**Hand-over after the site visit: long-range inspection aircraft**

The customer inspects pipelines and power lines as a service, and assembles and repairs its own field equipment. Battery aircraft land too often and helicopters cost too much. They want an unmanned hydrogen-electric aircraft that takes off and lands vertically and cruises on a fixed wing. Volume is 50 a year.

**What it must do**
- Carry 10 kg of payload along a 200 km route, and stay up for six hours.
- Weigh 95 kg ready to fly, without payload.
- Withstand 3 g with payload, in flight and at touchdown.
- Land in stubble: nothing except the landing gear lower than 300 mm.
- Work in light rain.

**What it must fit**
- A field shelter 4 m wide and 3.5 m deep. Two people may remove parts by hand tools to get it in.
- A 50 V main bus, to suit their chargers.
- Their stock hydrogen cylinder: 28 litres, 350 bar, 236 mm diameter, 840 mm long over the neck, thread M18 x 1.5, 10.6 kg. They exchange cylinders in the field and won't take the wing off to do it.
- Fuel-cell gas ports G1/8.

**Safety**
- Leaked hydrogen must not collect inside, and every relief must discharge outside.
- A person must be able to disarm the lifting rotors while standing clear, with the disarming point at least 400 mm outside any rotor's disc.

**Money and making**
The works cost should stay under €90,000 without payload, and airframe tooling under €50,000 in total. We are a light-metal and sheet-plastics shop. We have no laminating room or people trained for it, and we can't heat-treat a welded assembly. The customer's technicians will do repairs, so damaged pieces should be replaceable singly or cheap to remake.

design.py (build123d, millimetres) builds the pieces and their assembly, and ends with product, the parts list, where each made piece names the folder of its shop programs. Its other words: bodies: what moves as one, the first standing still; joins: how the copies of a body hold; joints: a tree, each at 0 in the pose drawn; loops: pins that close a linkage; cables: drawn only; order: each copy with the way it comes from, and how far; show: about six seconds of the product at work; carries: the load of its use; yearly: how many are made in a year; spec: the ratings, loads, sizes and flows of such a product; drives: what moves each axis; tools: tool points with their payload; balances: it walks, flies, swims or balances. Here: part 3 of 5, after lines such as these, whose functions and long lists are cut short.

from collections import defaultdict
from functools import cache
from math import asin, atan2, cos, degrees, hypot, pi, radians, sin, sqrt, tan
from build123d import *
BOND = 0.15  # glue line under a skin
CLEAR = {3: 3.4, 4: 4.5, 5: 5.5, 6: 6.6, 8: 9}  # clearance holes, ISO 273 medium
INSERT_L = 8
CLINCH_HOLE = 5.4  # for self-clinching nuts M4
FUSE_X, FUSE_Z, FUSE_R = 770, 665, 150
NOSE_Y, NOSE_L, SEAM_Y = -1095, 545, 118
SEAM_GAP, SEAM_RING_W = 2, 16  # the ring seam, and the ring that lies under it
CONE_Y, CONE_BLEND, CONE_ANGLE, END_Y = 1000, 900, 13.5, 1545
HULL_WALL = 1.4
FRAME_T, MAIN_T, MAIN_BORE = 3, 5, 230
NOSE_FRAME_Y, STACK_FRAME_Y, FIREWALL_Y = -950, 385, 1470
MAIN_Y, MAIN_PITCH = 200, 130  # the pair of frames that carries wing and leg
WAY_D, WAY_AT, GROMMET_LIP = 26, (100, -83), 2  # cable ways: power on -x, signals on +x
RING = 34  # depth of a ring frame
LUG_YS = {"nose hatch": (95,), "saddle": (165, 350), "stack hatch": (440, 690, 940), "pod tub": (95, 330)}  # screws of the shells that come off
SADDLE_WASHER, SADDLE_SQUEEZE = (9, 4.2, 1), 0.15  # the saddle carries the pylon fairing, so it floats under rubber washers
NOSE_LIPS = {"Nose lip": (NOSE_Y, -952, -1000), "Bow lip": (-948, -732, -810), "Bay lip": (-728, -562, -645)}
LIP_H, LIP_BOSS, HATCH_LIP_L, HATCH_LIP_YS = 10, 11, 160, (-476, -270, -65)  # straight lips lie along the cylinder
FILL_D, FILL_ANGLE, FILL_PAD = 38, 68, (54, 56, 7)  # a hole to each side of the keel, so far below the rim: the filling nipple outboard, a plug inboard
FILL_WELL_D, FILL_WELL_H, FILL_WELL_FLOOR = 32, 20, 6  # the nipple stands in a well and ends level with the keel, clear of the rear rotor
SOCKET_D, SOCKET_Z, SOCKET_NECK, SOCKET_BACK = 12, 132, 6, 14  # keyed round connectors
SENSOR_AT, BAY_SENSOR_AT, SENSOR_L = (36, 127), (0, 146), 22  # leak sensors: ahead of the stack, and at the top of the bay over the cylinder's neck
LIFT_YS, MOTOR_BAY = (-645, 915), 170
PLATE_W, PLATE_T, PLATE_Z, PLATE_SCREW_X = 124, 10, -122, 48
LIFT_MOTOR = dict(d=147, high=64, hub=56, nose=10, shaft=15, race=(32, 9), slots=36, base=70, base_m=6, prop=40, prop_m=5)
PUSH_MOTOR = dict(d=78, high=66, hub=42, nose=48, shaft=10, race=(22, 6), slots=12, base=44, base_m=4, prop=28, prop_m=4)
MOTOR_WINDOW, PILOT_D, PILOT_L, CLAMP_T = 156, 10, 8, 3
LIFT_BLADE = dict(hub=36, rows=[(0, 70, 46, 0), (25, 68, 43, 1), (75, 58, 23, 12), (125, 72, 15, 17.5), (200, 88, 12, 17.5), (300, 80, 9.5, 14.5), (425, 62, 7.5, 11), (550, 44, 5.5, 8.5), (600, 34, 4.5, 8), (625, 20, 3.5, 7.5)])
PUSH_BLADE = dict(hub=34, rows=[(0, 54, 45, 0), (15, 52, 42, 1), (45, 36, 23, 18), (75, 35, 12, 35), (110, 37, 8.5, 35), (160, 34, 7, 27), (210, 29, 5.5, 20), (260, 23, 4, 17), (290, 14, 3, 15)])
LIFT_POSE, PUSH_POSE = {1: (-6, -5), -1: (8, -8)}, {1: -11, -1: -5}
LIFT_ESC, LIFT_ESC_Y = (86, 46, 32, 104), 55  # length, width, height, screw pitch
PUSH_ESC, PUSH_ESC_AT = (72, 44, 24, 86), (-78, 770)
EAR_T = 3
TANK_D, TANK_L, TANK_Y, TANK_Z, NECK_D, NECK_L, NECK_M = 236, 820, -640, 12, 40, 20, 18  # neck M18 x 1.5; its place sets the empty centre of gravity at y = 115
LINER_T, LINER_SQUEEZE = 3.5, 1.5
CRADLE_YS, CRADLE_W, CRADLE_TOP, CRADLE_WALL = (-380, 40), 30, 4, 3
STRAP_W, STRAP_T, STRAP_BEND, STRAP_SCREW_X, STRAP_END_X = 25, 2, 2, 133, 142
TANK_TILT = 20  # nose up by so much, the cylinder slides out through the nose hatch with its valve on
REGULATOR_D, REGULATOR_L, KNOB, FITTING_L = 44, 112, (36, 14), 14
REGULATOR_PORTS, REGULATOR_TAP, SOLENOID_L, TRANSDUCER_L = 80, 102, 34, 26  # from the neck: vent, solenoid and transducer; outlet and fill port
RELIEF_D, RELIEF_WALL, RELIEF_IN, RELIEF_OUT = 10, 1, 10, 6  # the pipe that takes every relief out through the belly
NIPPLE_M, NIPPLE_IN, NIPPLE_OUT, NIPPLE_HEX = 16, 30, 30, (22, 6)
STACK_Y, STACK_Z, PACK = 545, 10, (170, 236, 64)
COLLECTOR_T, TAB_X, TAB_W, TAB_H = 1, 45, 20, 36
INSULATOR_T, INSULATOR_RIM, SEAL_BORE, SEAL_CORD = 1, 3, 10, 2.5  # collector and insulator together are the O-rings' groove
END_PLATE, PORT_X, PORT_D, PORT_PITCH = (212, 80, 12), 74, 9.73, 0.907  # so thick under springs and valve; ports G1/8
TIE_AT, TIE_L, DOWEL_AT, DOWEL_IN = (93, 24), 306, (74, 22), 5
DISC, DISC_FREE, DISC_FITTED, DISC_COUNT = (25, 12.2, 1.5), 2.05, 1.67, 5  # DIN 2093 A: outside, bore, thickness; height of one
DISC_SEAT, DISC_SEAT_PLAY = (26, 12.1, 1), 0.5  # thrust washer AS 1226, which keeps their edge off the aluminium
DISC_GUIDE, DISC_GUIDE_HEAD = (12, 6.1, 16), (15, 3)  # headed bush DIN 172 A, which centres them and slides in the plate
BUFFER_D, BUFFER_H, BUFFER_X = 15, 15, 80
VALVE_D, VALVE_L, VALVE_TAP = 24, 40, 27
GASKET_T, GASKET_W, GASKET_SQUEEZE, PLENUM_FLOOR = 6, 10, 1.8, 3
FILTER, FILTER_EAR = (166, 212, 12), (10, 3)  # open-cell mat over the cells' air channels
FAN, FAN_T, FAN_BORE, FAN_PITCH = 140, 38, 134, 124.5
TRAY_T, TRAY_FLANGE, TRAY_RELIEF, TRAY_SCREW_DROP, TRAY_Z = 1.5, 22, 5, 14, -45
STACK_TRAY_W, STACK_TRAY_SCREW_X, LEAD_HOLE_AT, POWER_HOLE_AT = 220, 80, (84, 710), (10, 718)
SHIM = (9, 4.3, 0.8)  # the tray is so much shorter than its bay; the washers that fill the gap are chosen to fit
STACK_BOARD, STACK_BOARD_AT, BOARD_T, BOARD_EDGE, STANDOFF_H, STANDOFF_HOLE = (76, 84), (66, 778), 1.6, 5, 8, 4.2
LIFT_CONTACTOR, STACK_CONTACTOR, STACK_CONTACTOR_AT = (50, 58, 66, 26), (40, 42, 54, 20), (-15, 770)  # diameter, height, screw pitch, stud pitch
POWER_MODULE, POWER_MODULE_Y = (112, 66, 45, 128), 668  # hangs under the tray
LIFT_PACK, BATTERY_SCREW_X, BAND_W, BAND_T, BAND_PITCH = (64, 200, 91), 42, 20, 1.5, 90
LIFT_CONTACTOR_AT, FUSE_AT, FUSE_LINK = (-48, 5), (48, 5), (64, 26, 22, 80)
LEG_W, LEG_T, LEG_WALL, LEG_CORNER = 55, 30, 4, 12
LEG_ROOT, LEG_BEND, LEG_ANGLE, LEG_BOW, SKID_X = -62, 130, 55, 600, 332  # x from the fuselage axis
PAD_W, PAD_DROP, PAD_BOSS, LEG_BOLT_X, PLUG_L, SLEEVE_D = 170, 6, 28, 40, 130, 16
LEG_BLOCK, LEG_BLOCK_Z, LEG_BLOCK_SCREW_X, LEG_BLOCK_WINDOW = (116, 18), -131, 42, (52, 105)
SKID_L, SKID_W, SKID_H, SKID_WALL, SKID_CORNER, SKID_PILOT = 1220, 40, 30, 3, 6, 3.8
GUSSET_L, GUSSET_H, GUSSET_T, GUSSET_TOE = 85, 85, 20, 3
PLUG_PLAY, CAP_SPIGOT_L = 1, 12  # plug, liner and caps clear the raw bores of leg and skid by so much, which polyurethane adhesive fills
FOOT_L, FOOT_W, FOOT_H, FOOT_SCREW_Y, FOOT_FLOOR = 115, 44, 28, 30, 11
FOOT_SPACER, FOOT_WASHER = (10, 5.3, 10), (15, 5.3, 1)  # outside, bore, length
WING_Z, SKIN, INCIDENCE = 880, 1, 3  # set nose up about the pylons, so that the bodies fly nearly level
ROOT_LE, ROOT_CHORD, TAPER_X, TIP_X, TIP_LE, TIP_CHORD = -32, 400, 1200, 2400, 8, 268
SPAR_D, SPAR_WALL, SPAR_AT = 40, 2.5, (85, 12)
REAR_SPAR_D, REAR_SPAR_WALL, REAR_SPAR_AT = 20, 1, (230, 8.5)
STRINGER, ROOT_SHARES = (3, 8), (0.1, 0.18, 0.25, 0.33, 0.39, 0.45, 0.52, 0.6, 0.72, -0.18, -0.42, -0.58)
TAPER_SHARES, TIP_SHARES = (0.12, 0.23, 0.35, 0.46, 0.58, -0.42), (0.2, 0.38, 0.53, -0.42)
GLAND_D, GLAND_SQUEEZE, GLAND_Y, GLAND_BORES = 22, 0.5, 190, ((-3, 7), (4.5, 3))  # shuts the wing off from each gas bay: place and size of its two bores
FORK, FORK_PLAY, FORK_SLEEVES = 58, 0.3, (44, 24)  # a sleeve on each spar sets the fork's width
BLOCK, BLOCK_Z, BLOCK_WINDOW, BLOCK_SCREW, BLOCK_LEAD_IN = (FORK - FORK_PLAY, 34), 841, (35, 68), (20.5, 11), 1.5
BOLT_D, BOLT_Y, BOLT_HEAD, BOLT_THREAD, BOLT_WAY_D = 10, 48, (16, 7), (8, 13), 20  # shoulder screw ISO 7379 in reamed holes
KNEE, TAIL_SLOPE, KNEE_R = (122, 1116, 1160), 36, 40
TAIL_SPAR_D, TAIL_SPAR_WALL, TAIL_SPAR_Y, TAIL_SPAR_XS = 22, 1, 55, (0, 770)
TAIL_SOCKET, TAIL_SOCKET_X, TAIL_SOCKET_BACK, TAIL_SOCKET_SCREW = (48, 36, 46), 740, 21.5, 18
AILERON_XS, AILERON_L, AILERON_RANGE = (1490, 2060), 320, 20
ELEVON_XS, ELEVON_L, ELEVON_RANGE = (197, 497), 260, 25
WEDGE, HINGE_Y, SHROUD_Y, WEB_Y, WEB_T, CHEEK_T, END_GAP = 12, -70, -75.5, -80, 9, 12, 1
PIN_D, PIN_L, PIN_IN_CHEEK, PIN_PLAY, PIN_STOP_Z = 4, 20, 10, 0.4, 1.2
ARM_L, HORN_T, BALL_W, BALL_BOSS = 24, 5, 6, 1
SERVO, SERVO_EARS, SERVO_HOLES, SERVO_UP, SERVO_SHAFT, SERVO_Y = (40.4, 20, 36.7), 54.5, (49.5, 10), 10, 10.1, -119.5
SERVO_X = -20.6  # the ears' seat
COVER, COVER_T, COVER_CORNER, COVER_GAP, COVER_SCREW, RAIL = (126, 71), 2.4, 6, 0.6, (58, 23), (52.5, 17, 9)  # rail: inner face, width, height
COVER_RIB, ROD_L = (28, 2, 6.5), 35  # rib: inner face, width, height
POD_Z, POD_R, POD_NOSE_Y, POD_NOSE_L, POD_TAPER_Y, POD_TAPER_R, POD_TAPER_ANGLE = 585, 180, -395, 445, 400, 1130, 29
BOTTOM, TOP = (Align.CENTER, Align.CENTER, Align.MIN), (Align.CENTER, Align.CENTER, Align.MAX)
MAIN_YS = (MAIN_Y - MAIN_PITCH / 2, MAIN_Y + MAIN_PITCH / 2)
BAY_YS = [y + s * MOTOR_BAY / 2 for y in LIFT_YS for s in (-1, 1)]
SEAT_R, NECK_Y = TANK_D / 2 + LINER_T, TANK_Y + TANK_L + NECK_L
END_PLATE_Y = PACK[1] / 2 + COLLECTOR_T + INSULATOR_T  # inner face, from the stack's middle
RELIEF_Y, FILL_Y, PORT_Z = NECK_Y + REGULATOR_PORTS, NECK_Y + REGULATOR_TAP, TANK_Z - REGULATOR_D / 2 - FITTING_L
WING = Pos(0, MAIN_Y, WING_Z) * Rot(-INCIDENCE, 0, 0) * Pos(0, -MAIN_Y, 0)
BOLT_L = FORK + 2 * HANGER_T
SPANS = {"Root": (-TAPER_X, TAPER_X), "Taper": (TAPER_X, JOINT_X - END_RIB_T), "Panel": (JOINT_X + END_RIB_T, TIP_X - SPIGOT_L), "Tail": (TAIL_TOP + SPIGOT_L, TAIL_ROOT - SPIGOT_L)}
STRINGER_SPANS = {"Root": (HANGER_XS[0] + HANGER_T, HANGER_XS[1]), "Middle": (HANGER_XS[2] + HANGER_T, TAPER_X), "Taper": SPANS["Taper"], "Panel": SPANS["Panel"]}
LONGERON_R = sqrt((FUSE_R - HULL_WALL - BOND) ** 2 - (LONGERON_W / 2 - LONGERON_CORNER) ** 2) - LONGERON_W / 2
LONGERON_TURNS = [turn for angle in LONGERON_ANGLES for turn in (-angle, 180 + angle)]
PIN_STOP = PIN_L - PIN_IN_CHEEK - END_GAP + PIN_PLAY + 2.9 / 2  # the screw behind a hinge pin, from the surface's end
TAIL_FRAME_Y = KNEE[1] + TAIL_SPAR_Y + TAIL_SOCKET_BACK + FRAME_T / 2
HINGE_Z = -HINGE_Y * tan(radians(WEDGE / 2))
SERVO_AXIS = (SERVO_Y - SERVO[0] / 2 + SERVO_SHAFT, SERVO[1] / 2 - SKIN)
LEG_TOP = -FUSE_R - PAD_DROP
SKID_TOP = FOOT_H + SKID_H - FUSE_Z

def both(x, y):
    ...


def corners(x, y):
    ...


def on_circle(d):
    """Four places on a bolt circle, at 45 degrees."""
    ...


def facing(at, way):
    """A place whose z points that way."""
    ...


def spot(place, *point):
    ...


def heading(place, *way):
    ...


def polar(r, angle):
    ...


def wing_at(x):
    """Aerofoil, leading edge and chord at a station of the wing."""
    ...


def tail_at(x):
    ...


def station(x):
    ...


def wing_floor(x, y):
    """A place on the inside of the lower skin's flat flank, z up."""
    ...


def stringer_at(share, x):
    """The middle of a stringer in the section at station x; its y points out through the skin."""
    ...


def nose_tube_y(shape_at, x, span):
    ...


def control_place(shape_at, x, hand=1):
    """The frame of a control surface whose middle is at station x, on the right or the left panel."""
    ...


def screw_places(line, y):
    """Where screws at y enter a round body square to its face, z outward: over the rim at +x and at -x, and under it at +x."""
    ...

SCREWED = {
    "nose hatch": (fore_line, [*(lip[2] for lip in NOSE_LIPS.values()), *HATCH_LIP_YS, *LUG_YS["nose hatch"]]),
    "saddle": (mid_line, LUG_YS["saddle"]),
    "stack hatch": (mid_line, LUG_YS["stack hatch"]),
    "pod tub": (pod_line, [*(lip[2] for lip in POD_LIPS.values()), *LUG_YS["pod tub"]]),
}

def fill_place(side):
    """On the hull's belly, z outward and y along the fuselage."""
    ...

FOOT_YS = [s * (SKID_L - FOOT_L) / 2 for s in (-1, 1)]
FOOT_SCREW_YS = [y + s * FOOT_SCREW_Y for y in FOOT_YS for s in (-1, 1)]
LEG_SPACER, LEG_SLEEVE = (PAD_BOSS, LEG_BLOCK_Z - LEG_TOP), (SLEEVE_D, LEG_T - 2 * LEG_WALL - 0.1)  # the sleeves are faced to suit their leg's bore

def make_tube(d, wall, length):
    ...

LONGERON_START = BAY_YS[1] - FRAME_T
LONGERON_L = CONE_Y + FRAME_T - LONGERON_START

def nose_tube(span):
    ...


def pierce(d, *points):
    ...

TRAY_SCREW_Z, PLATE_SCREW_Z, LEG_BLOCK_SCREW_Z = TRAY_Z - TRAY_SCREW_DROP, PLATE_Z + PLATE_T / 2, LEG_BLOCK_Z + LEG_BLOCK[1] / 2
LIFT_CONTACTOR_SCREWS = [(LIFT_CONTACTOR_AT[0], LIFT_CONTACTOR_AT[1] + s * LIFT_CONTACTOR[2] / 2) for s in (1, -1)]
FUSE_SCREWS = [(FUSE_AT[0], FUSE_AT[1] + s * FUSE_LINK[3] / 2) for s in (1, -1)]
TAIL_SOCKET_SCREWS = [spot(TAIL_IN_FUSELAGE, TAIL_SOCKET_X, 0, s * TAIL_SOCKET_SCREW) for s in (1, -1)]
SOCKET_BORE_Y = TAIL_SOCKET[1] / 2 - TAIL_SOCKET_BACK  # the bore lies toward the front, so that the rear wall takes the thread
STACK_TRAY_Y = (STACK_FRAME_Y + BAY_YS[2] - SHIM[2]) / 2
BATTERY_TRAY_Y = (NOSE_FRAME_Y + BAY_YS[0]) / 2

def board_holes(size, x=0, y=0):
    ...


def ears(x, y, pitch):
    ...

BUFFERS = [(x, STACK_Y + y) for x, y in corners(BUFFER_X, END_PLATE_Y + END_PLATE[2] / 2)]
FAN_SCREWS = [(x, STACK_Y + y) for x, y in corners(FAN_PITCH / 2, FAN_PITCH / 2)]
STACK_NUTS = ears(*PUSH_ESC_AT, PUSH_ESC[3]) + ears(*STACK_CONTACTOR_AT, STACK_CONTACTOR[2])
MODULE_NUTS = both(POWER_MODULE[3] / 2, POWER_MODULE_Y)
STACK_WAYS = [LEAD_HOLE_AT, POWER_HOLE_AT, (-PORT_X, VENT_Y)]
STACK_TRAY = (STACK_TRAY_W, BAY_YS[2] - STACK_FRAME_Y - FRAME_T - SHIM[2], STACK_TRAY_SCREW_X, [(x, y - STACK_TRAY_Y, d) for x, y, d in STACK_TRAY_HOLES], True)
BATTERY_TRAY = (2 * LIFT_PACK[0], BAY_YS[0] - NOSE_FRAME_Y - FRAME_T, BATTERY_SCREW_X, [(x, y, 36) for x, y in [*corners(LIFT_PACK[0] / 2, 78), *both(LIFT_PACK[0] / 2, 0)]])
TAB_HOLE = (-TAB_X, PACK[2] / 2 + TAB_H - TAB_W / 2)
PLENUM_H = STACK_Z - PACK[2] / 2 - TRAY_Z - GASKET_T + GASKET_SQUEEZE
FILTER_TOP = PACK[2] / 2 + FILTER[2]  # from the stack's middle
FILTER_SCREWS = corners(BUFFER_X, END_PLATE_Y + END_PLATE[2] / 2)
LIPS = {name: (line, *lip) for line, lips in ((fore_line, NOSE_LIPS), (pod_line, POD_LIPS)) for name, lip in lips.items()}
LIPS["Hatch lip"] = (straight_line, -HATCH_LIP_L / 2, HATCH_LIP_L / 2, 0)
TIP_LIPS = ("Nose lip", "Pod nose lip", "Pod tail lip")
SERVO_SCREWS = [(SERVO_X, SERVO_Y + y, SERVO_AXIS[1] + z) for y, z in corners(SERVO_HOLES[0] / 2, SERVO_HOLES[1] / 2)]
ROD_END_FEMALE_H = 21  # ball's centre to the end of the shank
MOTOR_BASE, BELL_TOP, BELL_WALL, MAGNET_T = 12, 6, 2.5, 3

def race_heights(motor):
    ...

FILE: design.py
def make_bell(motor):
    """Bell with its magnets, shaft and propeller flange."""
    r, high = motor["d"] / 2, motor["high"]
    with BuildPart() as bell:
        with Locations((0, 0, high)):
            Cylinder(r, high - MOTOR_BASE - 2, align=TOP)
        chamfer(bell.edges().group_by(Axis.Z)[-1], 2)
        with BuildSketch(Plane.XY.offset(high - BELL_TOP)):
            Circle(r - BELL_WALL)
            with PolarLocations(r - BELL_WALL, motor["slots"] * 7 // 6):
                Rectangle(2 * MAGNET_T - 1, r * 4 / motor["slots"], mode=Mode.SUBTRACT)
            Circle(motor["shaft"] / 2 - 0.02, mode=Mode.SUBTRACT)
        extrude(amount=-high, mode=Mode.SUBTRACT)
        with Locations((0, 0, race_heights(motor)[0])):
            Cylinder(motor["shaft"] / 2 - 0.02, high - BELL_TOP, align=BOTTOM)
        with Locations((0, 0, high)):
            with PolarLocations((r - 6 + motor["hub"] / 2) / 2, 8):
                Cylinder((r - motor["hub"] / 2) * 0.27, 2 * BELL_TOP, mode=Mode.SUBTRACT)  # cooling air
            Cylinder(motor["hub"] / 2, motor["nose"], align=BOTTOM)
            Cylinder(PILOT_D / 2, motor["nose"] + PILOT_L, align=BOTTOM)
        with Locations(*[(x, y, high + motor["nose"]) for x, y in on_circle(motor["prop"])]):
            Cylinder(motor["prop_m"] / 2, 13, align=TOP, mode=Mode.SUBTRACT)
    return bell.part


def make_race(motor):
    return make_tube(motor["race"][0], (motor["race"][0] - motor["shaft"]) / 2, motor["race"][1])


def make_fan_frame():
    with BuildPart() as frame:
        with BuildSketch():
            RectangleRounded(FAN, FAN, 6)
            Circle(FAN_BORE / 2, mode=Mode.SUBTRACT)
            pierce(CLEAR[4], *corners(FAN_PITCH / 2, FAN_PITCH / 2))
        extrude(amount=FAN_T)
        Cylinder(28, 4, align=BOTTOM)
        with PolarLocations(0, 2, 45, 180):
            Box(FAN_BORE + 2, 5, 4, align=BOTTOM)
        Cylinder(20, FAN_T - 6, align=BOTTOM)  # stator round the bearing tube
        with Locations((0, 0, 4)):
            Cylinder(2.03, FAN_T, align=BOTTOM, mode=Mode.SUBTRACT)
    return frame.part


def make_fan_rotor():
    with BuildPart() as rotor:
        with Locations((0, 0, 6)):
            Cylinder(28, FAN_T - 8, align=BOTTOM)
        with Locations((0, 0, FAN_T / 2 + 2)), PolarLocations(45, 7):
            Box(37, 32, 1.6, rotation=(42, 0, 0))
        Cylinder(23, FAN_T - 5.9, align=BOTTOM, mode=Mode.SUBTRACT)
        with Locations((0, 0, 4.1)):
            Cylinder(2, FAN_T - 8, align=BOTTOM)
    return rotor.part


def make_tank():
    r, wall = TANK_D / 2, 8
    with BuildPart() as tank:
        with BuildSketch(Plane.XZ):
            with Locations((0, TANK_L / 2)):
                SlotOverall(TANK_L, TANK_D, rotation=90)
            with Locations((0, TANK_L)):
                Rectangle(NECK_D, 2 * NECK_L)
                Rectangle(NECK_M, r, mode=Mode.SUBTRACT)
            with Locations((0, TANK_L / 2)):
                SlotOverall(TANK_L - 2 * wall, TANK_D - 2 * wall, rotation=90, mode=Mode.SUBTRACT)
            split(bisect_by=Plane.YZ)
        revolve(axis=Axis.Z)
    return tank.part


def make_regulator():
    """Cylinder valve and regulator in one body, with the hand wheel on its end; y points down."""
    r = REGULATOR_D / 2
    ports = [(-90, 16, 14, 10), (-90, REGULATOR_TAP, 12, FITTING_L), (90, REGULATOR_TAP, 13, FITTING_L)]  # thermal relief's bulb, outlet, fill port
    ports += [(0, REGULATOR_PORTS, 18, TRANSDUCER_L), (180, REGULATOR_PORTS, 30, SOLENOID_L), (90, REGULATOR_PORTS, 18, FITTING_L)]  # transducer, solenoid, vent
    with BuildPart() as regulator:
        Cylinder(NECK_M / 2, NECK_L - 2, align=TOP)
        with BuildSketch():
            RegularPolygon(r, 6)
        extrude(amount=30)
        with Locations((0, 0, 30)):
            Cylinder(r, REGULATOR_L - 30, align=BOTTOM)
        with Locations((0, 0, REGULATOR_L)):
            Cylinder(5, 3, align=BOTTOM)
        with BuildSketch(Plane.XY.offset(REGULATOR_L + 3)):
            Circle(KNOB[0] / 2)
            with PolarLocations(KNOB[0] / 2 + 2, 8):
                Circle(4, mode=Mode.SUBTRACT)
        extrude(amount=KNOB[1])
        for turn, z, d, out in ports:
            with Locations(facing((0, 0, z), polar(1, turn))):
                Cylinder(d / 2, r + out, align=BOTTOM)
        with Locations(facing((0, r + FITTING_L, REGULATOR_PORTS), (0, 1, 0))):
            Cylinder(RELIEF_D / 2, RELIEF_IN, align=TOP, mode=Mode.SUBTRACT)
    return regulator.part


def make_fill_nipple():
    with BuildPart() as nipple:
        Cylinder(NIPPLE_M / 2, NIPPLE_IN, align=TOP)
        with BuildSketch():
            RegularPolygon(NIPPLE_HEX[0] / 2, 6, major_radius=False)
        extrude(amount=NIPPLE_HEX[1])
        Cylinder(7, NIPPLE_OUT, align=BOTTOM)  # under its dust cap
        chamfer(nipple.edges().group_by(Axis.Z)[-1], 1.5)
    return nipple.part


def make_fill_nut():
    with BuildPart() as nut:
        with BuildSketch():
            RegularPolygon(NIPPLE_HEX[0] / 2, 6, major_radius=False)
        extrude(amount=NIPPLE_HEX[1])
        Hole(NIPPLE_M / 2)
    return nut.part


def make_valve():
    with BuildPart() as valve:
        Cylinder(PORT_D / 2, 9, align=TOP)
        with BuildSketch():
            RegularPolygon(VALVE_D / 2 - 2, 6)
        extrude(amount=8)
        with Locations((0, 0, 8)):
            Cylinder(VALVE_D / 2, VALVE_L - 8, align=BOTTOM)
        with Locations(facing((0, 0, VALVE_TAP), (0, 1, 0))):
            Cylinder(6, VALVE_D / 2 + FITTING_L, align=BOTTOM)
    return valve.part


def make_cell_pack():
    with BuildPart() as pack:
        with BuildSketch():
            Rectangle(*PACK[:2])
            with GridLocations(0, (PACK[1] - 2 * GASKET_W) / 24, 1, 24):
                Rectangle(2 * PORT_X - 20, 4, mode=Mode.SUBTRACT)  # one air channel drawn for three cells
        extrude(amount=PACK[2] / 2, both=True)
        with Locations(*both(PORT_X, 0)):
            Cylinder(4.5, 2 * PACK[1], rotation=(90, 0, 0), mode=Mode.SUBTRACT)  # hydrogen manifolds
        with Locations(*[(x, y, DOWEL_AT[1]) for x, y in corners(DOWEL_AT[0], PACK[1] / 2)]):
            Cylinder((PIN_D + 0.1) / 2, 2 * (DOWEL_IN + 1), rotation=(90, 0, 0), mode=Mode.SUBTRACT)
    return pack.part


def make_isolator():
    with BuildPart() as isolator:
        Cylinder(BUFFER_D / 2, BUFFER_H, align=BOTTOM)
        with Locations((0, 0, BUFFER_H / 2)):
            Cylinder(2, BUFFER_H + 20)
    return isolator.part


def eared(width, pitch):
    """A unit's foot along y, with a screw hole in each ear."""
    with BuildSketch() as foot:
        RectangleRounded(width, pitch + 12, 4)
        pierce(CLEAR[4], *ears(0, 0, pitch))
    return foot.sketch


def make_unit(length, width, height, pitch, fins=0, ear_w=None):
    with BuildPart() as unit:
        extrude(eared(ear_w or width, pitch), amount=EAR_T)
        with BuildSketch():
            RectangleRounded(width, length, 3)
        extrude(amount=height)
        if fins:
            with Locations((0, 0, height)), GridLocations(0, (length - 8) / fins, 1, fins):
                Box(width, 4, 14, mode=Mode.SUBTRACT)
        else:
            chamfer(unit.edges().group_by(Axis.Z)[-1], 1.5)
    return unit.part


STUD_H = 10


def make_contactor(d, height, pitch, studs):
    with BuildPart() as contactor:
        extrude(eared(20, pitch), amount=EAR_T)
        Cylinder(d / 2, height, align=BOTTOM)
        with Locations(*[(x, y, height) for x, y in both(studs / 2, 0)]):
            Cylinder(studs / 2 - 6, STUD_H, align=BOTTOM)
    return contactor.part


def make_grommet(t, d=WAY_D, bores=None):
    with BuildPart() as grommet:
        Cylinder(d / 2 + GROMMET_LIP, t + GROMMET_LIP)
        add(Pos(0, 0, -t / 2) * make_tube(2 * d, d / 2, t), mode=Mode.SUBTRACT)
        for x, bore in bores or [(0, d - 2 * GROMMET_LIP)]:
            with Locations((x, 0)):
                Hole(bore / 2)
    return grommet.part


def make_fill_plug():
    with BuildPart() as plug:
        Cylinder(FILL_D / 2 + GROMMET_LIP, 1, align=BOTTOM)
        Cylinder(FILL_D / 2, 3, align=TOP)
        with Locations((0, 0, -3)):
            Cone(FILL_D / 2, FILL_D / 2 + 1, 2, align=TOP)
        Cylinder(FILL_D / 2 - 3, 5, align=TOP, mode=Mode.SUBTRACT)
    return plug.part


def make_o_ring():
    with BuildPart() as ring:
        Torus((SEAL_BORE + SEAL_CORD) / 2, SEAL_CORD / 2)
    return ring.part


def make_liner():
    return make_tube(2 * (SEAT_R + LINER_SQUEEZE), LINER_T + LINER_SQUEEZE, CRADLE_W)


def make_lift_pack():
    with BuildPart() as pack:
        Box(*LIFT_PACK, align=BOTTOM)
        fillet(pack.edges().filter_by(Axis.Y), 2)
        with Locations((0, 0, LIFT_PACK[2])):
            Box(40, 16, 12, align=BOTTOM)  # keyed two-pole socket
    return pack.part


def make_battery_band():
    with BuildPart() as band:
        with BuildSketch():
            RectangleRounded(2 * (LIFT_PACK[0] + BAND_T), LIFT_PACK[2] + TRAY_T + 2 * BAND_T, BAND_T)
            Rectangle(2 * LIFT_PACK[0], LIFT_PACK[2] + TRAY_T, mode=Mode.SUBTRACT)
        extrude(amount=BAND_W / 2, both=True)
    return band.part


def make_connector(plug, play=0):
    """The flange bears on z = 0 and the mouth lies at the end of the neck; a plug that mates blind has play."""
    with BuildPart() as half:
        Cylinder(SOCKET_D / 2, SOCKET_NECK, align=BOTTOM)
        Cylinder(SOCKET_D / 2 + 2.5, 3, align=TOP)
        Cylinder(SOCKET_D / 2 - 0.5, SOCKET_BACK, align=TOP)
        with BuildSketch(Plane.XY.offset(SOCKET_NECK)):
            Circle(4.5 - play)
            with Locations((0, 4.5)):
                Rectangle(2 + 2 * play, 2 + 2 * play, mode=Mode.SUBTRACT)  # key
        extrude(amount=8 if plug else -8.5, mode=Mode.ADD if plug else Mode.SUBTRACT)
        if plug:
            chamfer(half.edges().filter_by(GeomType.CIRCLE).group_by(Axis.Z)[-1], 0.8)
    return half.part


def make_ring_terminal():
    with BuildPart() as terminal:
        with BuildSketch():
            Circle(6)
            Rectangle(8, 14, align=(Align.CENTER, Align.MIN))
            Circle(2.15, mode=Mode.SUBTRACT)
        extrude(amount=1)
        with Locations((0, 18, 4)):
            Cylinder(3.9, 12, rotation=(90, 0, 0))
    return terminal.part


def make_leak_sensor():
    with BuildPart() as sensor:
        Cylinder(10, SENSOR_L, align=BOTTOM)
        Cylinder(2, 10, align=BOTTOM, mode=Mode.SUBTRACT)
    return sensor.part


def make_puck(d, height):
    with BuildPart() as puck:
        Cylinder(d / 2, height, align=BOTTOM)
        chamfer(puck.edges().filter_by(GeomType.CIRCLE), 1)
    return puck.part


# Fasteners: a screw bears on z = 0 and points down; nuts and washers stand on z = 0

CAP_HEAD, HEX = {3: 5.5, 4: 7, 5: 8.5, 6: 10, 8: 13}, {3: 5.5, 4: 7, 5: 8, 8: 13}
SPRING_WASHERS = {4: (7.6, 4.1, 0.9), 5: (9.2, 5.1, 1.2), 6: (11.8, 6.1, 1.6)}  # DIN 127 B, pressed flat: outside, bore, thickness


def make_screw(m, length, button=False):
    with BuildPart() as screw:
        height = 0.55 * m if button else m
        Cylinder((1.9 * m if button else CAP_HEAD[m]) / 2, height, align=BOTTOM)
        if button:
            fillet(screw.edges().group_by(Axis.Z)[-1], 0.45 * m)
        with BuildSketch(Plane.XY.offset(height)):
            RegularPolygon((0.62 if button else 0.78) * m / 2, 6, major_radius=False)
        extrude(amount=-0.55 * height, mode=Mode.SUBTRACT)
        Cylinder(m / 2, length, align=TOP)
    return screw.part


def make_tapping_screw(d, length):
    with BuildPart() as screw:
        Cylinder(0.95 * d, 0.83 * d, align=BOTTOM)
        chamfer(screw.edges().group_by(Axis.Z)[-1], 0.33 * d)
        with Locations((0, 0, 0.83 * d)), PolarLocations(0, 2, 0, 180):
            Box(d, 0.25 * d, 0.8 * d, mode=Mode.SUBTRACT)
        Cylinder(d / 2, length - 0.8 * d, align=TOP)
        with Locations((0, 0, -length)):
            Cone(0.1 * d, d / 2, 0.8 * d, align=BOTTOM)
    return screw.part


def make_wing_bolt():
    with BuildPart() as bolt:
        Cylinder(BOLT_HEAD[0] / 2, BOLT_HEAD[1], align=BOTTOM)
        with BuildSketch(Plane.XY.offset(BOLT_HEAD[1])):
            RegularPolygon(2.5, 6, major_radius=False)
        extrude(amount=-4.2, mode=Mode.SUBTRACT)
        Cylinder((BOLT_D - 0.02) / 2, BOLT_L, align=TOP)  # h8
        chamfer(bolt.edges().group_by(Axis.Z)[0], 0.3)
        Cylinder(BOLT_THREAD[0] / 2, BOLT_L + BOLT_THREAD[1], align=TOP)
        chamfer(bolt.edges().group_by(Axis.Z)[0], 0.75)
    return bolt.part


def make_nut(m, metal, height, flange=0):
    with BuildPart() as nut:
        with BuildSketch():
            RegularPolygon(HEX[m] / 2, 6, major_radius=False)
        extrude(amount=metal)
        Cylinder(HEX[m] * 0.47, height, align=BOTTOM)
        if flange:
            Cylinder(flange / 2, 1.2, align=BOTTOM)
        Hole(m / 2)
    return nut.part


def make_ring(d, bore, length):
    return make_tube(d, (d - bore) / 2, length)


def make_spring_washer(m):
    with BuildPart() as washer:
        add(make_ring(*SPRING_WASHERS[m]))
        Box(2 * m, m / 8, 2 * m, align=(Align.MIN, Align.CENTER, Align.CENTER), mode=Mode.SUBTRACT)
    return washer.part


def make_disc_spring():
    """As fitted; its outer edge stands on z = 0."""
    d, bore, t = DISC
    with BuildPart() as disc:
        with BuildSketch(Plane.XZ):
            Polygon((d / 2, 0), (d / 2, t), (bore / 2, DISC_FITTED), (bore / 2, DISC_FITTED - t), align=None)
        revolve()
    return disc.part


def make_disc_guide():
    """Its head bears on z = 0."""
    (d, bore, length), (head, high) = DISC_GUIDE, DISC_GUIDE_HEAD
    with BuildPart() as guide:
        Cylinder(head / 2, high, align=BOTTOM)
        Cylinder(d / 2, length - high, align=TOP)
        Hole(bore / 2)
    return guide.part


def make_insert(m):
    with BuildPart() as insert:
        Cylinder((m + 1) / 2, INSERT_L, align=TOP)
        Hole(m / 2)
    return insert.part


def make_clinch_nut():
    with BuildPart() as nut:
        Cylinder(7.9 / 2, 2, align=BOTTOM)
        Cylinder(CLINCH_HOLE / 2, 0.9, align=TOP)
        Hole(2)
    return nut.part


def make_rod(d, length, down=True):
    with BuildPart() as rod:
        Cylinder(d / 2, length, align=TOP if down else BOTTOM)
        chamfer(rod.edges().filter_by(GeomType.CIRCLE), d / 10)
    return rod.part


# Where every copy lies, how it is joined and in what order it goes in

PLACES, BODIES = defaultdict(list), defaultdict(list)
JOINS, JOINTS, LOOPS, DRIVES, GROUPS, CABLES = [], [], [], [], [], []
UP, DOWN, FORE, AFT = (0, 0, 1), (0, 0, -1), (0, -1, 0), (0, 1, 0)
POD = Pos(0, 0, POD_Z)
HANDS = {1: "left", -1: "right"}  # as the aircraft flies: its left is +x
FUSELAGES = {s: Pos(s * FUSE_X, 0, FUSE_Z) for s in HANDS}
TAILS = {s: Pos(s * KNEE[0], *KNEE[1:]) * Rot(0, s * TAIL_SLOPE, 0) for s in HANDS}


def place(name, at, body=None):
    PLACES[name].append(at)
    copy = f"{name}-{len(PLACES[name])}"
    if body:
        BODIES[body].append(copy)
    return copy


def put(copies, way=None, travel=60):
    step = {"put": [copies] if isinstance(copies, str) else copies}
    return step | {"from": list(way), "travel": travel} if way else step


def join(kind, one, *others):
    JOINS.extend([one, other, kind] for other in others)
    return one


def group(name, steps):
    GROUPS.append({"group": name, "steps": steps})
    return "@" + name


def fasten(name, at, points, way, body=None, host=None, inward=False):
    """The step that puts a fastener at each point, from that way; one with a host is pressed into it."""
    copies = [place(name, at * facing(p, -Vector(way) if inward else way), body) for p in points]
    if host:
        join("press", host, *copies)  # the inserts are melted in
    size = name.split()[-1]
    return put(copies, heading(at, *way), float(size.partition("x")[2] or 5) + 5)


def locked(name, at, points, way, body=None):
    """The steps that put a spring washer at each point, and a screw on it."""
    m = int(name.split("M")[1].split("x")[0])
    return [fasten(f"Spring washer M{m}", at, points, way, body), fasten(name, at, [Vector(p) + Vector(way) * SPRING_WASHERS[m][2] for p in points], way, body)]


def hinge(name, on, moves, at, axis, limit=None):
    JOINTS.append({"name": name, "type": "hinge", "on": on, "moves": moves, "at": list(at), "axis": list(axis)} | ({"range": [-limit, limit]} if limit else {}))


def across(y, t):
    """The place of a flat piece that stands across a body, its middle at y."""
    return Pos(0, y + t / 2, 0) * Rot(90, 0, 0)


def along(x, y, z):
    """A place whose z points aft and whose y points down."""
    return Pos(x, y, z) * Rot(-90, 0, 0)


def at_y(y, points):
    return [(x, y, z) for x, z in points]


def at_z(z, points):
    return [(x, y, z) for x, y in points]


def tray_nuts(tray, at, sizes, ends=(1, -1)):
    return [fasten("Clinch nut M4", at, at_y(s * (sizes[1] / 2 - TRAY_T), both(sizes[2], -TRAY_SCREW_DROP)), (0, -s, 0), host=tray) for s in ends]


def tray_screws(at, sizes, t, ends=(1, -1)):
    return [fasten("Screw M4x12" if t > MAIN_T else "Screw M4x10", at, at_y(s * (sizes[1] / 2 + t), both(sizes[2], -TRAY_SCREW_DROP)), (0, s, 0)) for s in ends]


def grommets(host, at, points, way, t, name="Grommet"):
    return put([join("snap", place(f"{name} {t:g}", at * facing(p, way)), host) for p in points], heading(at, *way), 10)


def board_on(tray, name, at, size):
    return [
        fasten("Standoff M3x8", at, at_z(-TRAY_T, board_holes(size)), DOWN, host=tray, inward=True),
        put(place(name, at * Pos(0, 0, STANDOFF_H - TRAY_T)), heading(at, *UP)),
        fasten("Button screw M3x6", at, at_z(STANDOFF_H - TRAY_T + BOARD_T, board_holes(size)), UP),
    ]


def pylon_block(at, z):
    """The block between the main frames, and the screws from ahead and from behind."""
    points = [(x, BLOCK_Z - z + v) for x, v in corners(*BLOCK_SCREW)]
    return place("Pylon block", at * Pos(0, MAIN_Y, BLOCK_Z - z - BLOCK[1] / 2)), *(fasten("Screw M6x20", at, at_y(MAIN_Y + s * (MAIN_PITCH + MAIN_T) / 2, points), (0, s, 0)) for s in (-1, 1))


def bonded_in(name, at, shell, screws, way):
    """The step that bonds a lug or lip into a shell, with an insert under each screw."""
    piece = join("glue", place(name, at), shell)
    inserts = [fasten("Insert M4x8", screw, [(0, 0, -HULL_WALL - BOND - 0.1)], UP, host=piece) for screw in screws]
    return put(group(piece, [put(piece), *inserts]), way, 60)


def lugs(name, at, kind, shell, ys=None):
    """The steps that bond straight lugs or lips under both rims of a shell."""
    places = [(s, y, screws) for y in ys or LUG_YS[kind] for s, screws in zip((1, -1), screw_places(SCREWED[kind][0], y))]
    return [bonded_in(name, at * Pos(0, y, 0) * Rot(0, 0, 90 - 90 * s), shell, [at * screw], heading(at, -s * 0.3, 0, 1)) for s, y, screw in places]


def lips(names, at, shell):
    steps = []
    for name in names:
        screws = [at * screw for screw in screw_places(LIPS[name][0], LIPS[name][3])[:2]]
        if name in TIP_LIPS:
            steps.append(bonded_in(name, at, shell, screws, heading(at, *UP)))
        else:
            steps += [bonded_in(name, at * Rot(0, 90 - 90 * s, 0), shell, [screw], heading(at, -s * 0.3, 0, 1)) for s, screw in zip((1, -1), screws)]
    return steps


def shell_screws(at, kind, name="Button screw M4x10", rise=0):
    line, ys = SCREWED[kind]
    return [fasten(name, at * screw, [(0, 0, rise)], UP) for y in ys for screw in screw_places(line, y)[:2]]


def rotor(name, kind, base, pose, hand):
    """A motor on its mounting face, and the steps that fit its propeller; hand = 1 turns about the motor's z."""
    lift = kind == "Lift"
    motor, blade = (LIFT_MOTOR, LIFT_BLADE) if lift else (PUSH_MOTOR, PUSH_BLADE)
    turned, flange = base * Rot(0, 0, pose), motor["high"] + motor["nose"]
    stator, bell = place(f"{kind} stator", base), place(f"{kind} bell", turned, name)
    races = [place(f"{kind} bearing", base * Pos(0, 0, z)) for z in race_heights(motor)]
    out = heading(base, *UP)
    hinge(name, "airframe", name, base.position, out * hand)
    DRIVES.append({"joint": name, "by": [stator, bell]} | (dict(rated=19, peak=23, speed=18600) if lift else dict(rated=4, peak=5, speed=39000)))
    propeller = place(f"{kind} propeller {'CW' if hand > 0 else 'CCW'}", turned * Pos(0, 0, flange + blade["hub"] / 2) * Rot(180, 0, 0), name)
    return put([stator, bell, *races], out, 100), [
        put(propeller, out),
        put(place(f"{kind} clamp plate", turned * Pos(0, 0, flange + blade["hub"]), name), out),
        *locked("Screw M5x50" if lift else "Screw M4x45", turned, at_z(flange + blade["hub"] + CLAMP_T, on_circle(motor["prop"])), UP, name),
    ]

def fuel_cell(s):
    """Stack, fan and power electronics on their tray."""
    at, side = FUSELAGES[s], HANDS[s]
    core, deck = at * Pos(0, STACK_Y, STACK_Z), at * Pos(0, 0, TRAY_Z)
    ends = [core * Rot(0, 0, turn) * Rot(90, 0, 0) for turn in (0, 180)]
    outer = END_PLATE_Y + END_PLATE[2]
    stack = [put(place("Cell pack", core))]
    for end in ends:
        tab = end * Pos(*TAB_HOLE, PACK[1] / 2)
        collector = [put(place("Collector", end * Pos(0, 0, PACK[1] / 2))), put(place("Ring terminal", tab * Rot(0, 180, 0)), heading(tab, *DOWN))]
        collector += [fasten("Screw M4x10", tab, [(0, 0, COLLECTOR_T)], UP), fasten("Lock nut M4", tab, [(0, 0, -1)], DOWN)]
        end_plate = place("End plate", end * Pos(0, 0, END_PLATE_Y))
        dowels = [join("glue", place("Dowel", end * Pos(x, y, PACK[1] / 2 - DOWEL_IN)), end_plate) for x, y in both(*DOWEL_AT)]
        insulator = place("Insulator", end * Pos(0, 0, PACK[1] / 2 + COLLECTOR_T))
        seals = [place("Port seal", end * Pos(x, y, (PACK[1] / 2 + END_PLATE_Y) / 2)) for x, y in both(PORT_X, 0)]
        stack += [put(layer, heading(end, *UP)) for layer in (group(collector[0]["put"][0], collector), insulator, seals, end_plate, dowels)]
    stack.append(put([place("Tie rod", ends[0] * Pos(x, y, TIE_L / 2)) for x, y in corners(*TIE_AT)], FORE, TIE_L + 10))
    seat = outer + DISC_SEAT[2]
    guide = seat + DISC_COUNT * DISC_FITTED
    washer = guide + DISC_GUIDE_HEAD[1]
    discs = [("Disc spring", Pos(0, 0, seat + (k + k % 2) * DISC_FITTED) * Rot(180 * (k % 2), 0, 0)) for k in range(DISC_COUNT)]
    for end in ends:
        for name, layer in [("Thrust washer", Pos(0, 0, outer)), *discs, ("Spring guide", Pos(0, 0, guide)), ("Washer M5", Pos(0, 0, washer))]:
            stack.append(put([place(name, end * Pos(x, y) * layer) for x, y in corners(*TIE_AT)], heading(end, *UP), 30))
        stack.append(fasten("Lock nut M5", end, at_z(washer + 1, corners(*TIE_AT)), UP))
    stack.append(put(place("Hydrogen valve", ends[1] * Pos(PORT_X, 0, outer) * Rot(0, 0, 180)), AFT))
    stack += [put(place("Air filter", core * Pos(0, 0, PACK[2] / 2)), UP), put(place("Filter frame", core), UP), fasten("Screw M4x16", core, at_z(FILTER_TOP + FILTER_EAR[1], FILTER_SCREWS), UP)]
    stack.append(put([place("Isolator", deck * Pos(x, y)) for x, y in BUFFERS], DOWN, 30))
    tray_at, fan_at = deck * Pos(0, STACK_TRAY_Y, 0), deck * Pos(0, STACK_Y, -TRAY_T - FAN_T)
    tray, plenum = place("Stack tray", tray_at), place("Plenum", deck * Pos(0, STACK_Y, 0))
    fan = [place("Fan frame", fan_at), place("Fan rotor", fan_at, f"{side} fan")]
    hinge(f"{side} fan", "airframe", f"{side} fan", fan_at.position, UP)  # anticlockwise from above, it blows down
    DRIVES.append({"joint": f"{side} fan", "by": fan, "rated": 0.05, "peak": 0.06, "speed": 42000})  # 37 W at the shaft, of the 48 that it takes
    steps = [put(tray), *tray_nuts(tray, tray_at, STACK_TRAY), fasten("Clinch nut M4", deck, at_z(-TRAY_T, STACK_NUTS), DOWN, host=tray)]
    steps += [fasten("Clinch nut M4", deck, at_z(0, MODULE_NUTS), UP, host=tray), grommets(tray, deck, at_z(-TRAY_T / 2, STACK_WAYS), UP, TRAY_T)]
    steps += board_on(tray, "Stack board", deck * Pos(STACK_BOARD_AT), STACK_BOARD)
    steps += [put(plenum, UP), put(fan, DOWN), fasten("Screw M4x50", deck, at_z(PLENUM_FLOOR, FAN_SCREWS), UP), fasten("Lock nut M4", deck, at_z(-TRAY_T - FAN_T, FAN_SCREWS), DOWN)]
    steps += [put(join("glue", place("Plenum gasket", deck * Pos(0, STACK_Y, PLENUM_H)), plenum), UP), put(group(f"{side} stack", stack), UP), fasten("Lock nut M4", deck, at_z(-TRAY_T, BUFFERS), DOWN)]
    steps += [put([place("Pusher controller", deck * Pos(PUSH_ESC_AT)), place("Stack contactor", deck * Pos(STACK_CONTACTOR_AT))], UP, 100), fasten("Screw M4x10", deck, at_z(EAR_T, STACK_NUTS), UP)]
    steps += [put(place("Power module", deck * Pos(0, POWER_MODULE_Y, -TRAY_T) * Rot(180, 0, 90)), DOWN), fasten("Screw M4x10", deck, at_z(-TRAY_T - EAR_T, MODULE_NUTS), DOWN)]
    shims = [place("Washer M4", tray_at * along(x, STACK_TRAY[1] / 2, z)) for x, z in both(STACK_TRAY_SCREW_X, -TRAY_SCREW_DROP)]
    fixing = [*tray_screws(tray_at, STACK_TRAY, FRAME_T, (-1,)), put(shims, UP, 25), *tray_screws(tray_at, STACK_TRAY, FRAME_T + SHIM[2], (1,))]
    return [put(group(f"{side} fuel cell", steps), UP, 300), *fixing, put(place("Hydrogen valve", ends[0] * Pos(PORT_X, 0, outer)), FORE)]


def connector(at, host, names=("Socket", "Plug")):
    socket = join("glue", place(names[0], at), host)
    plug = join("press", place(names[1], at * Pos(0, 0, 2 * SOCKET_NECK) * Rot(0, 180, 0)), socket)  # a push-pull latch holds it
    return [put(socket, heading(at, *DOWN), 30), put(plug, heading(at, *UP), 30)]


def gas_store(s, hull):
    """The cylinder with its valve, and the ways in and out through the hull."""
    at, flank = FUSELAGES[s], FUSELAGES[s] * fill_place(s)
    tank, regulator = place("Hydrogen cylinder", at * along(0, TANK_Y, TANK_Z)), place("Regulator", at * along(0, NECK_Y, TANK_Z))
    liners = [join("glue", place("Cradle liner", at * along(0, y - CRADLE_W / 2, TANK_Z)), tank) for y in CRADLE_YS]
    lined = group(tank, [put(tank), put(liners[0], FORE, TANK_L / 2), put(liners[1], AFT, TANK_L / 2), put(regulator, AFT)])
    straps = [join("clamp", place("Strap", at * across(y, 0)), liner) for y, liner in zip(CRADLE_YS, liners)]
    tilt = {"at": list(spot(at, 0, TANK_Y + TANK_L - TANK_D / 2, TANK_Z)), "axis": [-1, 0, 0], "angle": TANK_TILT}
    slide = heading(Rot(-TANK_TILT, 0, 0), *FORE) * (NECK_Y + REGULATOR_L + KNOB[1] - MAIN_YS[0] + 3 * NECK_L)
    pipe = join("crimp", place("Relief pipe", at * Pos(0, RELIEF_Y, -FUSE_R - RELIEF_OUT)), regulator)  # by the ferrule in the vent port
    return [
        put(join("glue", place("Fill boss", flank), hull), heading(flank, *DOWN), 15),
        fasten("Fill nipple", flank, [(0, 0, -FILL_WELL_H)], UP) | {"travel": 2 * NIPPLE_IN},
        fasten("Fill nut", flank, [(0, 0, -FILL_WELL_H - FILL_WELL_FLOOR)], DOWN) | {"travel": NIPPLE_IN},
        put(join("snap", place("Fill plug", at * fill_place(-s)), hull), heading(fill_place(-s), *UP), 10),
        {"put": [lined], "turn": tilt, "path": [list(slide), [0, 0, 2 * FUSE_R]]},
        put(straps, UP, 2 * FUSE_R),
        fasten("Screw M5x10", at, [(x, y, CRADLE_TOP + STRAP_T) for y in CRADLE_YS for x in (STRAP_SCREW_X, -STRAP_SCREW_X)], UP),
        put(pipe, DOWN, FUSE_R),
    ]


BATTERY_Y = NOSE_FRAME_Y + FRAME_T / 2 + 3 + LIFT_PACK[1] / 2


def fuselage(s):
    """One fuselage with its hatches off; then the steps that plug in wing and tail and close it, and those that fit its propellers."""
    at, side = FUSELAGES[s], HANDS[s]
    mains = [place("Main frame", at * across(y, MAIN_T)) for y in MAIN_YS]
    block, ahead, behind = pylon_block(at, FUSE_Z)
    leg_screws = [fasten("Screw M6x20", at, at_y(MAIN_Y + k * (MAIN_PITCH + MAIN_T) / 2, both(LEG_BLOCK_SCREW_X, LEG_BLOCK_SCREW_Z)), (0, k, 0)) for k in (-1, 1)]
    longerons = [place("Longeron", at * along(0, LONGERON_START, 0) * Rot(0, 0, -turn) * Pos(LONGERON_R, 0)) for turn in LONGERON_TURNS]
    cradles = [place("Cradle", at * across(y, CRADLE_W)) for y in CRADLE_YS]
    motor_frame, bulkhead, nose_frame = (place(name, at * across(y, FRAME_T)) for name, y in (("Motor frame", BAY_YS[1]), ("Bulkhead", BAY_YS[0]), ("Nose frame", NOSE_FRAME_Y)))
    bays = [place("Bay frame", at * across(y, FRAME_T)) for y in (STACK_FRAME_Y, *BAY_YS[2:])]
    seats = [at * Pos(0, y, PLATE_Z) * Rot(0, 0, turn) for y, turn in zip(LIFT_YS, (180, 0))]
    plates = [place("Motor plate", seat) for seat in seats]
    plate_screws = [fasten("Screw M5x16", at, at_y(y + k * FRAME_T / 2, both(PLATE_SCREW_X, PLATE_SCREW_Z)), (0, k, 0)) for y, k in zip(BAY_YS, (-1, 1, -1, 1))]
    tray_at = at * Pos(0, BATTERY_TRAY_Y, TRAY_Z)
    tray, ring = place("Battery tray", tray_at), place("Seam ring", at * across(SEAM_Y, SEAM_RING_W))
    for longeron in longerons:
        join("glue", longeron, *mains, ring, *cradles, motor_frame, *bays)
    reach = LONGERON_L
    steps = [put(mains[0]), put([block, place("Leg block", at * Pos(0, MAIN_Y, LEG_BLOCK_Z))], AFT), ahead, leg_screws[0], put(mains[1], AFT), behind, leg_screws[1], put(longerons, FORE, reach)]
    steps += [put(ring, FORE, reach), put(cradles[1], FORE, reach), put(cradles[0], FORE, reach), put(motor_frame, FORE, reach), put(plates[0], DOWN), plate_screws[1], put(bulkhead, FORE), plate_screws[0]]
    steps += [put(bays[0], AFT, reach), put(bays[1], AFT, reach), put(plates[1], DOWN), plate_screws[2], put(bays[2], AFT), plate_screws[3]]
    steps += [put(group(tray, [put(tray), *tray_nuts(tray, tray_at, BATTERY_TRAY)]), FORE), put(nose_frame, FORE), *tray_screws(tray_at, BATTERY_TRAY, FRAME_T)]
    for frame, y, t in [(motor_frame, BAY_YS[1], FRAME_T), *zip(mains, MAIN_YS, [MAIN_T] * 2), *zip(bays, (STACK_FRAME_Y, *BAY_YS[2:]), [FRAME_T] * 2)]:
        steps.append(grommets(frame, at, at_y(y, both(*WAY_AT)), AFT, t))
    steps += [fasten("Insert M5x8", at, [(x, y, CRADLE_TOP) for x in (STRAP_SCREW_X, -STRAP_SCREW_X)], UP, host=cradle) for y, cradle in zip(CRADLE_YS, cradles)]

    nose = join("glue", place("Nose hull", at), nose_frame, bulkhead, motor_frame, ring, *cradles, *longerons)
    flip = Pos(0, TAIL_FRAME_Y, 0) * Rot(0, 0, 90 - 90 * s) * across(0, FRAME_T)
    tail_frame, firewall = place("Tail frame", at * flip), place("Firewall", at * across(FIREWALL_Y, FRAME_T))
    rear = join("glue", place("Rear hull", at), *longerons, ring, *mains, *bays, tail_frame, firewall)
    socket_at = TAILS[s] * Pos(s * TAIL_SOCKET_X, TAIL_SPAR_Y - SOCKET_BORE_Y, 0) * Rot(0, 90, 0) * Pos(0, 0, -TAIL_SOCKET[2] / 2)
    tail_steps = [put(tail_frame), put(place("Tail socket", socket_at), FORE), fasten("Screw M5x16", at, [(s * p.X, TAIL_FRAME_Y + FRAME_T / 2, p.Z) for p in TAIL_SOCKET_SCREWS], AFT)]
    steps += [put(nose, DOWN, 300), put(rear, DOWN, 300), put(group(f"{side} tail frame", tail_steps), UP, 300), put(firewall, UP, 300)]
    steps.append(put(join("glue", place("Air outlet", at * Pos(0, STACK_Y, 0)), rear), DOWN, 100))

    propellers = []
    for y, name, pose, hand in zip(LIFT_YS, ("front", "rear"), LIFT_POSE[s], (s, -s)):
        motor, fitting = rotor(f"{name} {side} rotor", "Lift", at * Pos(0, y, PLATE_Z) * Rot(180, 0, 0), -pose, hand)
        steps += [motor, *locked("Screw M6x20", at * Pos(0, y, 0), at_z(PLATE_Z + PLATE_T, on_circle(LIFT_MOTOR["base"])), UP)]
        propellers += fitting
    motor, fitting = rotor(f"{side} pusher", "Pusher", at * along(0, FIREWALL_Y + FRAME_T / 2, 0), 90 + PUSH_POSE[s], s)
    steps += [motor, *locked("Screw M4x12", at, at_y(FIREWALL_Y - FRAME_T / 2, on_circle(PUSH_MOTOR["base"])), FORE), *fuel_cell(s)]
    propellers += fitting

    for controller in [seat * Pos(0, LIFT_ESC_Y, PLATE_T) * Rot(0, 0, 90) for seat in seats]:
        steps += [put(place("Lift controller", controller), UP, 300), fasten("Screw M4x12", controller, at_z(EAR_T, ears(0, 0, LIFT_ESC[3])), UP)]
    sockets, plugs = zip(connector(at * across(STACK_FRAME_Y, FRAME_T) * Pos(0, SOCKET_Z, 0), bays[0]), connector(at * along(0, CONE_Y - FRAME_T / 2, SOCKET_Z), bays[2]))
    steps += sockets
    for (x, z), y, t in ((SENSOR_AT, STACK_FRAME_Y, FRAME_T), (BAY_SENSOR_AT, MAIN_YS[1], MAIN_T)):
        sensor = at * facing((x, y - t / 2, z), FORE)
        steps += [put(place("Leak sensor", sensor), FORE, 20), fasten("Screw M4x12", sensor, [(0, 0, -t)], DOWN)]

    wall = BAY_YS[0] + FRAME_T / 2
    steps.append(put([place("Contactor", at * along(LIFT_CONTACTOR_AT[0], wall, LIFT_CONTACTOR_AT[1])), place("Fuse holder", at * along(FUSE_AT[0], wall, FUSE_AT[1]))], UP, 200))
    steps += [fasten("Screw M4x12", at, at_y(wall - FRAME_T, LIFT_CONTACTOR_SCREWS + FUSE_SCREWS), FORE), fasten("Lock nut M4", at, at_y(wall + EAR_T, LIFT_CONTACTOR_SCREWS + FUSE_SCREWS), AFT) | {"travel": 80}]
    packs = [place("Lift pack", at * Pos(x, y, TRAY_Z)) for x, y in both(LIFT_PACK[0] / 2, BATTERY_Y)]
    bands = [join("tie", place("Battery band", at * across(BATTERY_TRAY_Y + k * BAND_PITCH / 2, 0) * Pos(0, TRAY_Z + (LIFT_PACK[2] - TRAY_T) / 2)), tray, *packs) for k in (-1, 1)]
    steps += [put(packs[0], UP, 200), put(packs[1], UP, 200), {"put": bands, "in_place": "tied"}, *gas_store(s, rear)]

    steps += lips(NOSE_LIPS, at, nose) + lugs("Hatch lip", at, "nose hatch", nose, HATCH_LIP_YS)
    for kind, shell in (("nose hatch", nose), ("saddle", rear), ("stack hatch", rear)):
        steps += lugs("Hatch lug", at, kind, shell)
    steps.append(put(join("glue", place(f"Cone top {side}", at), rear, bays[2], tail_frame, firewall), UP, 300))
    saddle = place("Saddle", at)
    steps += [put(group(saddle, [put(saddle), put(join("glue", place("Pylon fairing", at), saddle), UP)]), UP, 300)]
    steps += shell_screws(at, "saddle", "Saddle washer") + shell_screws(at, "saddle", rise=SADDLE_WASHER[2] - SADDLE_SQUEEZE)
    # Both plugs are reached through the stack hatch and the bore of their frame, and both hatches come off with the wing on
    closing = [{"put": plug["put"], "path": [[0, k * SOCKET_BACK, 0], [0, 0, -RING], [0, -k * 100, 0], [0, 0, 2 * FUSE_R]]} for plug, k in zip(plugs, (-1, 1))]
    closing += [{"put": [place("Nose hatch", at)], "path": [[0, ROOT_LE - SEAM_Y - 20, 0], [0, 0, 2 * FUSE_R]]}, *shell_screws(at, "nose hatch")]
    closing += [put(place("Stack hatch", at), UP, 2 * FUSE_R), *shell_screws(at, "stack hatch")]
    return group(f"{side} fuselage", steps), closing, propellers, rear


def gear(s, hull):
    at = FUSELAGES[s] * Pos(0, MAIN_Y, 0) * Rot(0, 0, 90 - 90 * s)
    root, runner = at * Pos(0, 0, LEG_TOP - LEG_T / 2), at * Pos(SKID_X, 0, SKID_TOP - SKID_H / 2)
    skid = place("Skid", runner)
    leg = join("weld", place("Leg", root), skid)
    gussets = [join("weld", place("Leg gusset", runner * Rot(0, 0, turn) * Pos(0, LEG_W / 2, SKID_H / 2) * station(-GUSSET_T / 2)), skid, leg) for turn in (0, 180)]
    plug = join("glue", place("Leg plug", root), leg)
    sleeves = [join("glue", place("Leg sleeve", root * Pos(x, y, -LEG_SLEEVE[1] / 2)), plug) for x, y in both(LEG_BOLT_X, 0)]
    steps = [put(skid), put(leg, UP), put(gussets[0], heading(at, 0, 1, 1)), put(gussets[1], heading(at, 0, -1, 1)), put(group(plug, [put(plug), put(sleeves, UP)]), heading(at, -1, 0, 0), PLUG_L + 10)]
    steps.append(put(join("glue", place("Skid liner", runner * Pos(0, 0, BOND - PLUG_PLAY / 2)), skid), heading(at, *AFT), SKID_L))  # it cures lying on the bore's floor
    steps += [put(join("glue", place("Skid cap", runner * Rot(-90 * k, 0, 0) * Pos(0, 0, SKID_L / 2)), skid), heading(at, 0, k, 0), 30) for k in (1, -1)]
    steps += [put([place("Foot", runner * Pos(0, y, -SKID_H / 2)) for y in FOOT_YS], DOWN)]
    for name, below in (("Foot spacer", 0), ("Foot washer", FOOT_SPACER[2]), ("Tapping screw 4.8x19", FOOT_SPACER[2] + FOOT_WASHER[2])):
        steps.append(fasten(name, runner, [(0, y, -SKID_H / 2 - below) for y in FOOT_SCREW_YS], DOWN) | {"travel": 2 * FOOT_H})
    return [
        *(put(join("glue", place(name, at), hull), DOWN) for name in ("Leg fairing", "Leg pad")),
        put([place("Leg spacer", at * Pos(x, y, LEG_TOP)) for x, y in both(LEG_BOLT_X, 0)], DOWN),
        put(group(f"{HANDS[s]} gear", steps), DOWN),
        put([place("Washer M8", at * facing(p, DOWN)) for p in at_z(LEG_TOP - LEG_T, both(LEG_BOLT_X, 0))], DOWN, 20),
        fasten("Screw M8x70", at, at_z(LEG_TOP - LEG_T - 1.6, both(LEG_BOLT_X, 0)), DOWN),
    ]


def control(name, kind, at, length, limit, skins, paint=""):
    """A surface in its hinge frame, and the later steps that fit its servo and push rod."""
    right, left, below = (1, 0, 0), (-1, 0, 0), heading(at, *DOWN)
    servo, rod, axis = f"{name} servo", f"{name} rod", heading(at, *right)
    frame, surface = join("glue", place(f"{kind} hinge frame", at), *skins), place(kind + paint, at, name)
    pins = {k: place("Hinge pin", at * facing((k * (length / 2 + END_GAP + PIN_IN_CHEEK), HINGE_Y, HINGE_Z), (-k, 0, 0)), name) for k in (1, -1)}
    hinged = [put(surface), *(put(pin, axis * k, PIN_L) for k, pin in pins.items())]
    hinged.append(put(frame, heading(at, *FORE), 100) | {"aside": {pin: list(axis * -k * (PIN_IN_CHEEK + END_GAP)) for k, pin in pins.items()}})
    hinged.append(fasten("Tapping screw 2.9x13", at, at_z(PIN_STOP_Z, both(length / 2 - PIN_STOP, HINGE_Y)), DOWN, name))
    shaft = at * Plane((SERVO_X, *SERVO_AXIS), x_dir=FORE, z_dir=right).location
    unit = [place("Servo", shaft), place("Servo arm", shaft, servo)]
    covered = [put(place("Servo cover" + paint, at)), put(unit, -below), fasten("Tapping screw 2.9x9.5", at * Pos(2.5, 0, 0), SERVO_SCREWS, right)]
    eyes = [Vector(0, SERVO_AXIS[0], SERVO_AXIS[1] - ARM_L), Vector(0, HINGE_Y, HINGE_Z - ARM_L)]
    way = (eyes[1] - eyes[0]).normalized()
    linked = [put(place("Push rod", at * facing((eyes[0] + eyes[1]) / 2 + way * ROD_L / 2, way), rod))]
    for eye, out, body in zip(eyes, (-way, way), (servo, name)):
        end = at * Plane(eye, x_dir=Vector(right).cross(out), z_dir=out).location
        linked += [fasten("Jam nut M3", end, [(0, 0, -ROD_END_FEMALE_H - 2.4)], UP, rod) | {"travel": 15}, put([place("Rod end", end, rod), place("Rod end ball", end, body)], heading(end, *UP), 20)]
    hinge(name, "airframe", name, spot(at, 0, HINGE_Y, HINGE_Z), axis, limit)
    hinge(servo, "airframe", servo, spot(at, 0, *SERVO_AXIS), axis, limit)
    hinge(rod, servo, rod, spot(at, *eyes[0]), axis)
    LOOPS.append({"between": [rod, name], "at": list(spot(at, *eyes[1])), "axis": list(axis)})
    DRIVES.append({"joint": servo, "by": unit, "rated": 1.1, "peak": 3.2, "speed": 350})
    side = Vector(BALL_W / 2, 0, 0)
    return group(f"{name} hinge", hinged), [
        put(group(servo, covered), below),
        fasten("Tapping screw 2.9x9.5", at, [(x, SERVO_Y + y, BOND - COVER_T) for x, y in corners(*COVER_SCREW)], DOWN),
        put(group(rod, linked), axis, 30),
        fasten("Screw M3x10", at, [eyes[0] + side], right, servo),
        fasten("Screw M3x16", at, [eyes[1] + side], right, name),
        fasten("Lock nut M3", at, [eyes[1] - side - Vector(BALL_BOSS + HORN_T, 0, 0)], left, name),
    ]


def rib_at(s, x, t):
    """The place of a rib whose inboard face is at station x."""
    return station(x if s > 0 else -x - t)


def skins_of(name, s, at):
    upper = place(f"Upper {name} skin {HANDS[s]}", at)
    return join("glue", place(f"Lower {name} skin {HANDS[s]}", at), upper), upper


def aileron_place(s, k):
    return WING * control_place(wing_at, AILERON_XS[k], s)


def elevon_place(s, k):
    return TAILS[s] * control_place(tail_at, ELEVON_XS[k], s)


def gland_place(s):
    """Its x points outboard."""
    return WING * wing_floor(s * FUSE_X, GLAND_Y) * Pos(0, 0, -SKIN / 2) * Rot(0, 0, 90 - 90 * s)


def on_line(start, end, x_dir=AFT):
    """The place midway between two points, its z along the line."""
    way = (end - start).normalized()
    return Plane((start + end) / 2, x_dir=Vector(x_dir) - way * way.dot(Vector(x_dir)), z_dir=way).location


def stringers(span, s, side, shell, ribs):
    """The steps that let one skin's stringers into the ribs of a span; ribs gives each rib's station."""
    xs, steps = STRINGER_SPANS[span], []
    for share in {"Taper": TAPER_SHARES, "Panel": TIP_SHARES}.get(span, ROOT_SHARES):
        if share * side > 0:
            start, end = (WING * station(s * x) * stringer_at(share, x) for x in xs)
            stringer = place(f"{span} stringer", on_line(start.position, end.position, heading(start, 1, 0, 0)))
            steps.append(put(join("glue", stringer, shell, *(rib for rib, x in ribs.items() if xs[0] < x < xs[1])), heading(start, 0, 1, 0), 15))
    return steps


def nose_tube_in(span, s, at, shape_at, *hosts):
    start, end = (spot(at, s * x, nose_tube_y(shape_at, abs(x), span), 0) for x in SPANS[span])
    tube = place(f"{span} nose tube", on_line(start, end) * Pos(0, 0, -nose_tube(span)[2] / 2))
    return put(join("glue", tube, *hosts), heading(at, *FORE), 30)


def short_strips(s, xs, skins):
    return put([join("glue", place("Short trailing strip", WING * control_place(wing_at, x, s)), *skins) for x in xs], WING_UP, 15)


def fork_sleeves(x, spars, hanger):
    return [join("glue", place(name, WING * station(x - FORK / 2) * Pos(at)), spar, *hanger) for name, at, spar in zip(("Spar sleeve", "Rear spar sleeve"), (SPAR_AT, REAR_SPAR_AT), spars)]


WING_UP, WING_DOWN = heading(WING, *UP), heading(WING, *DOWN)
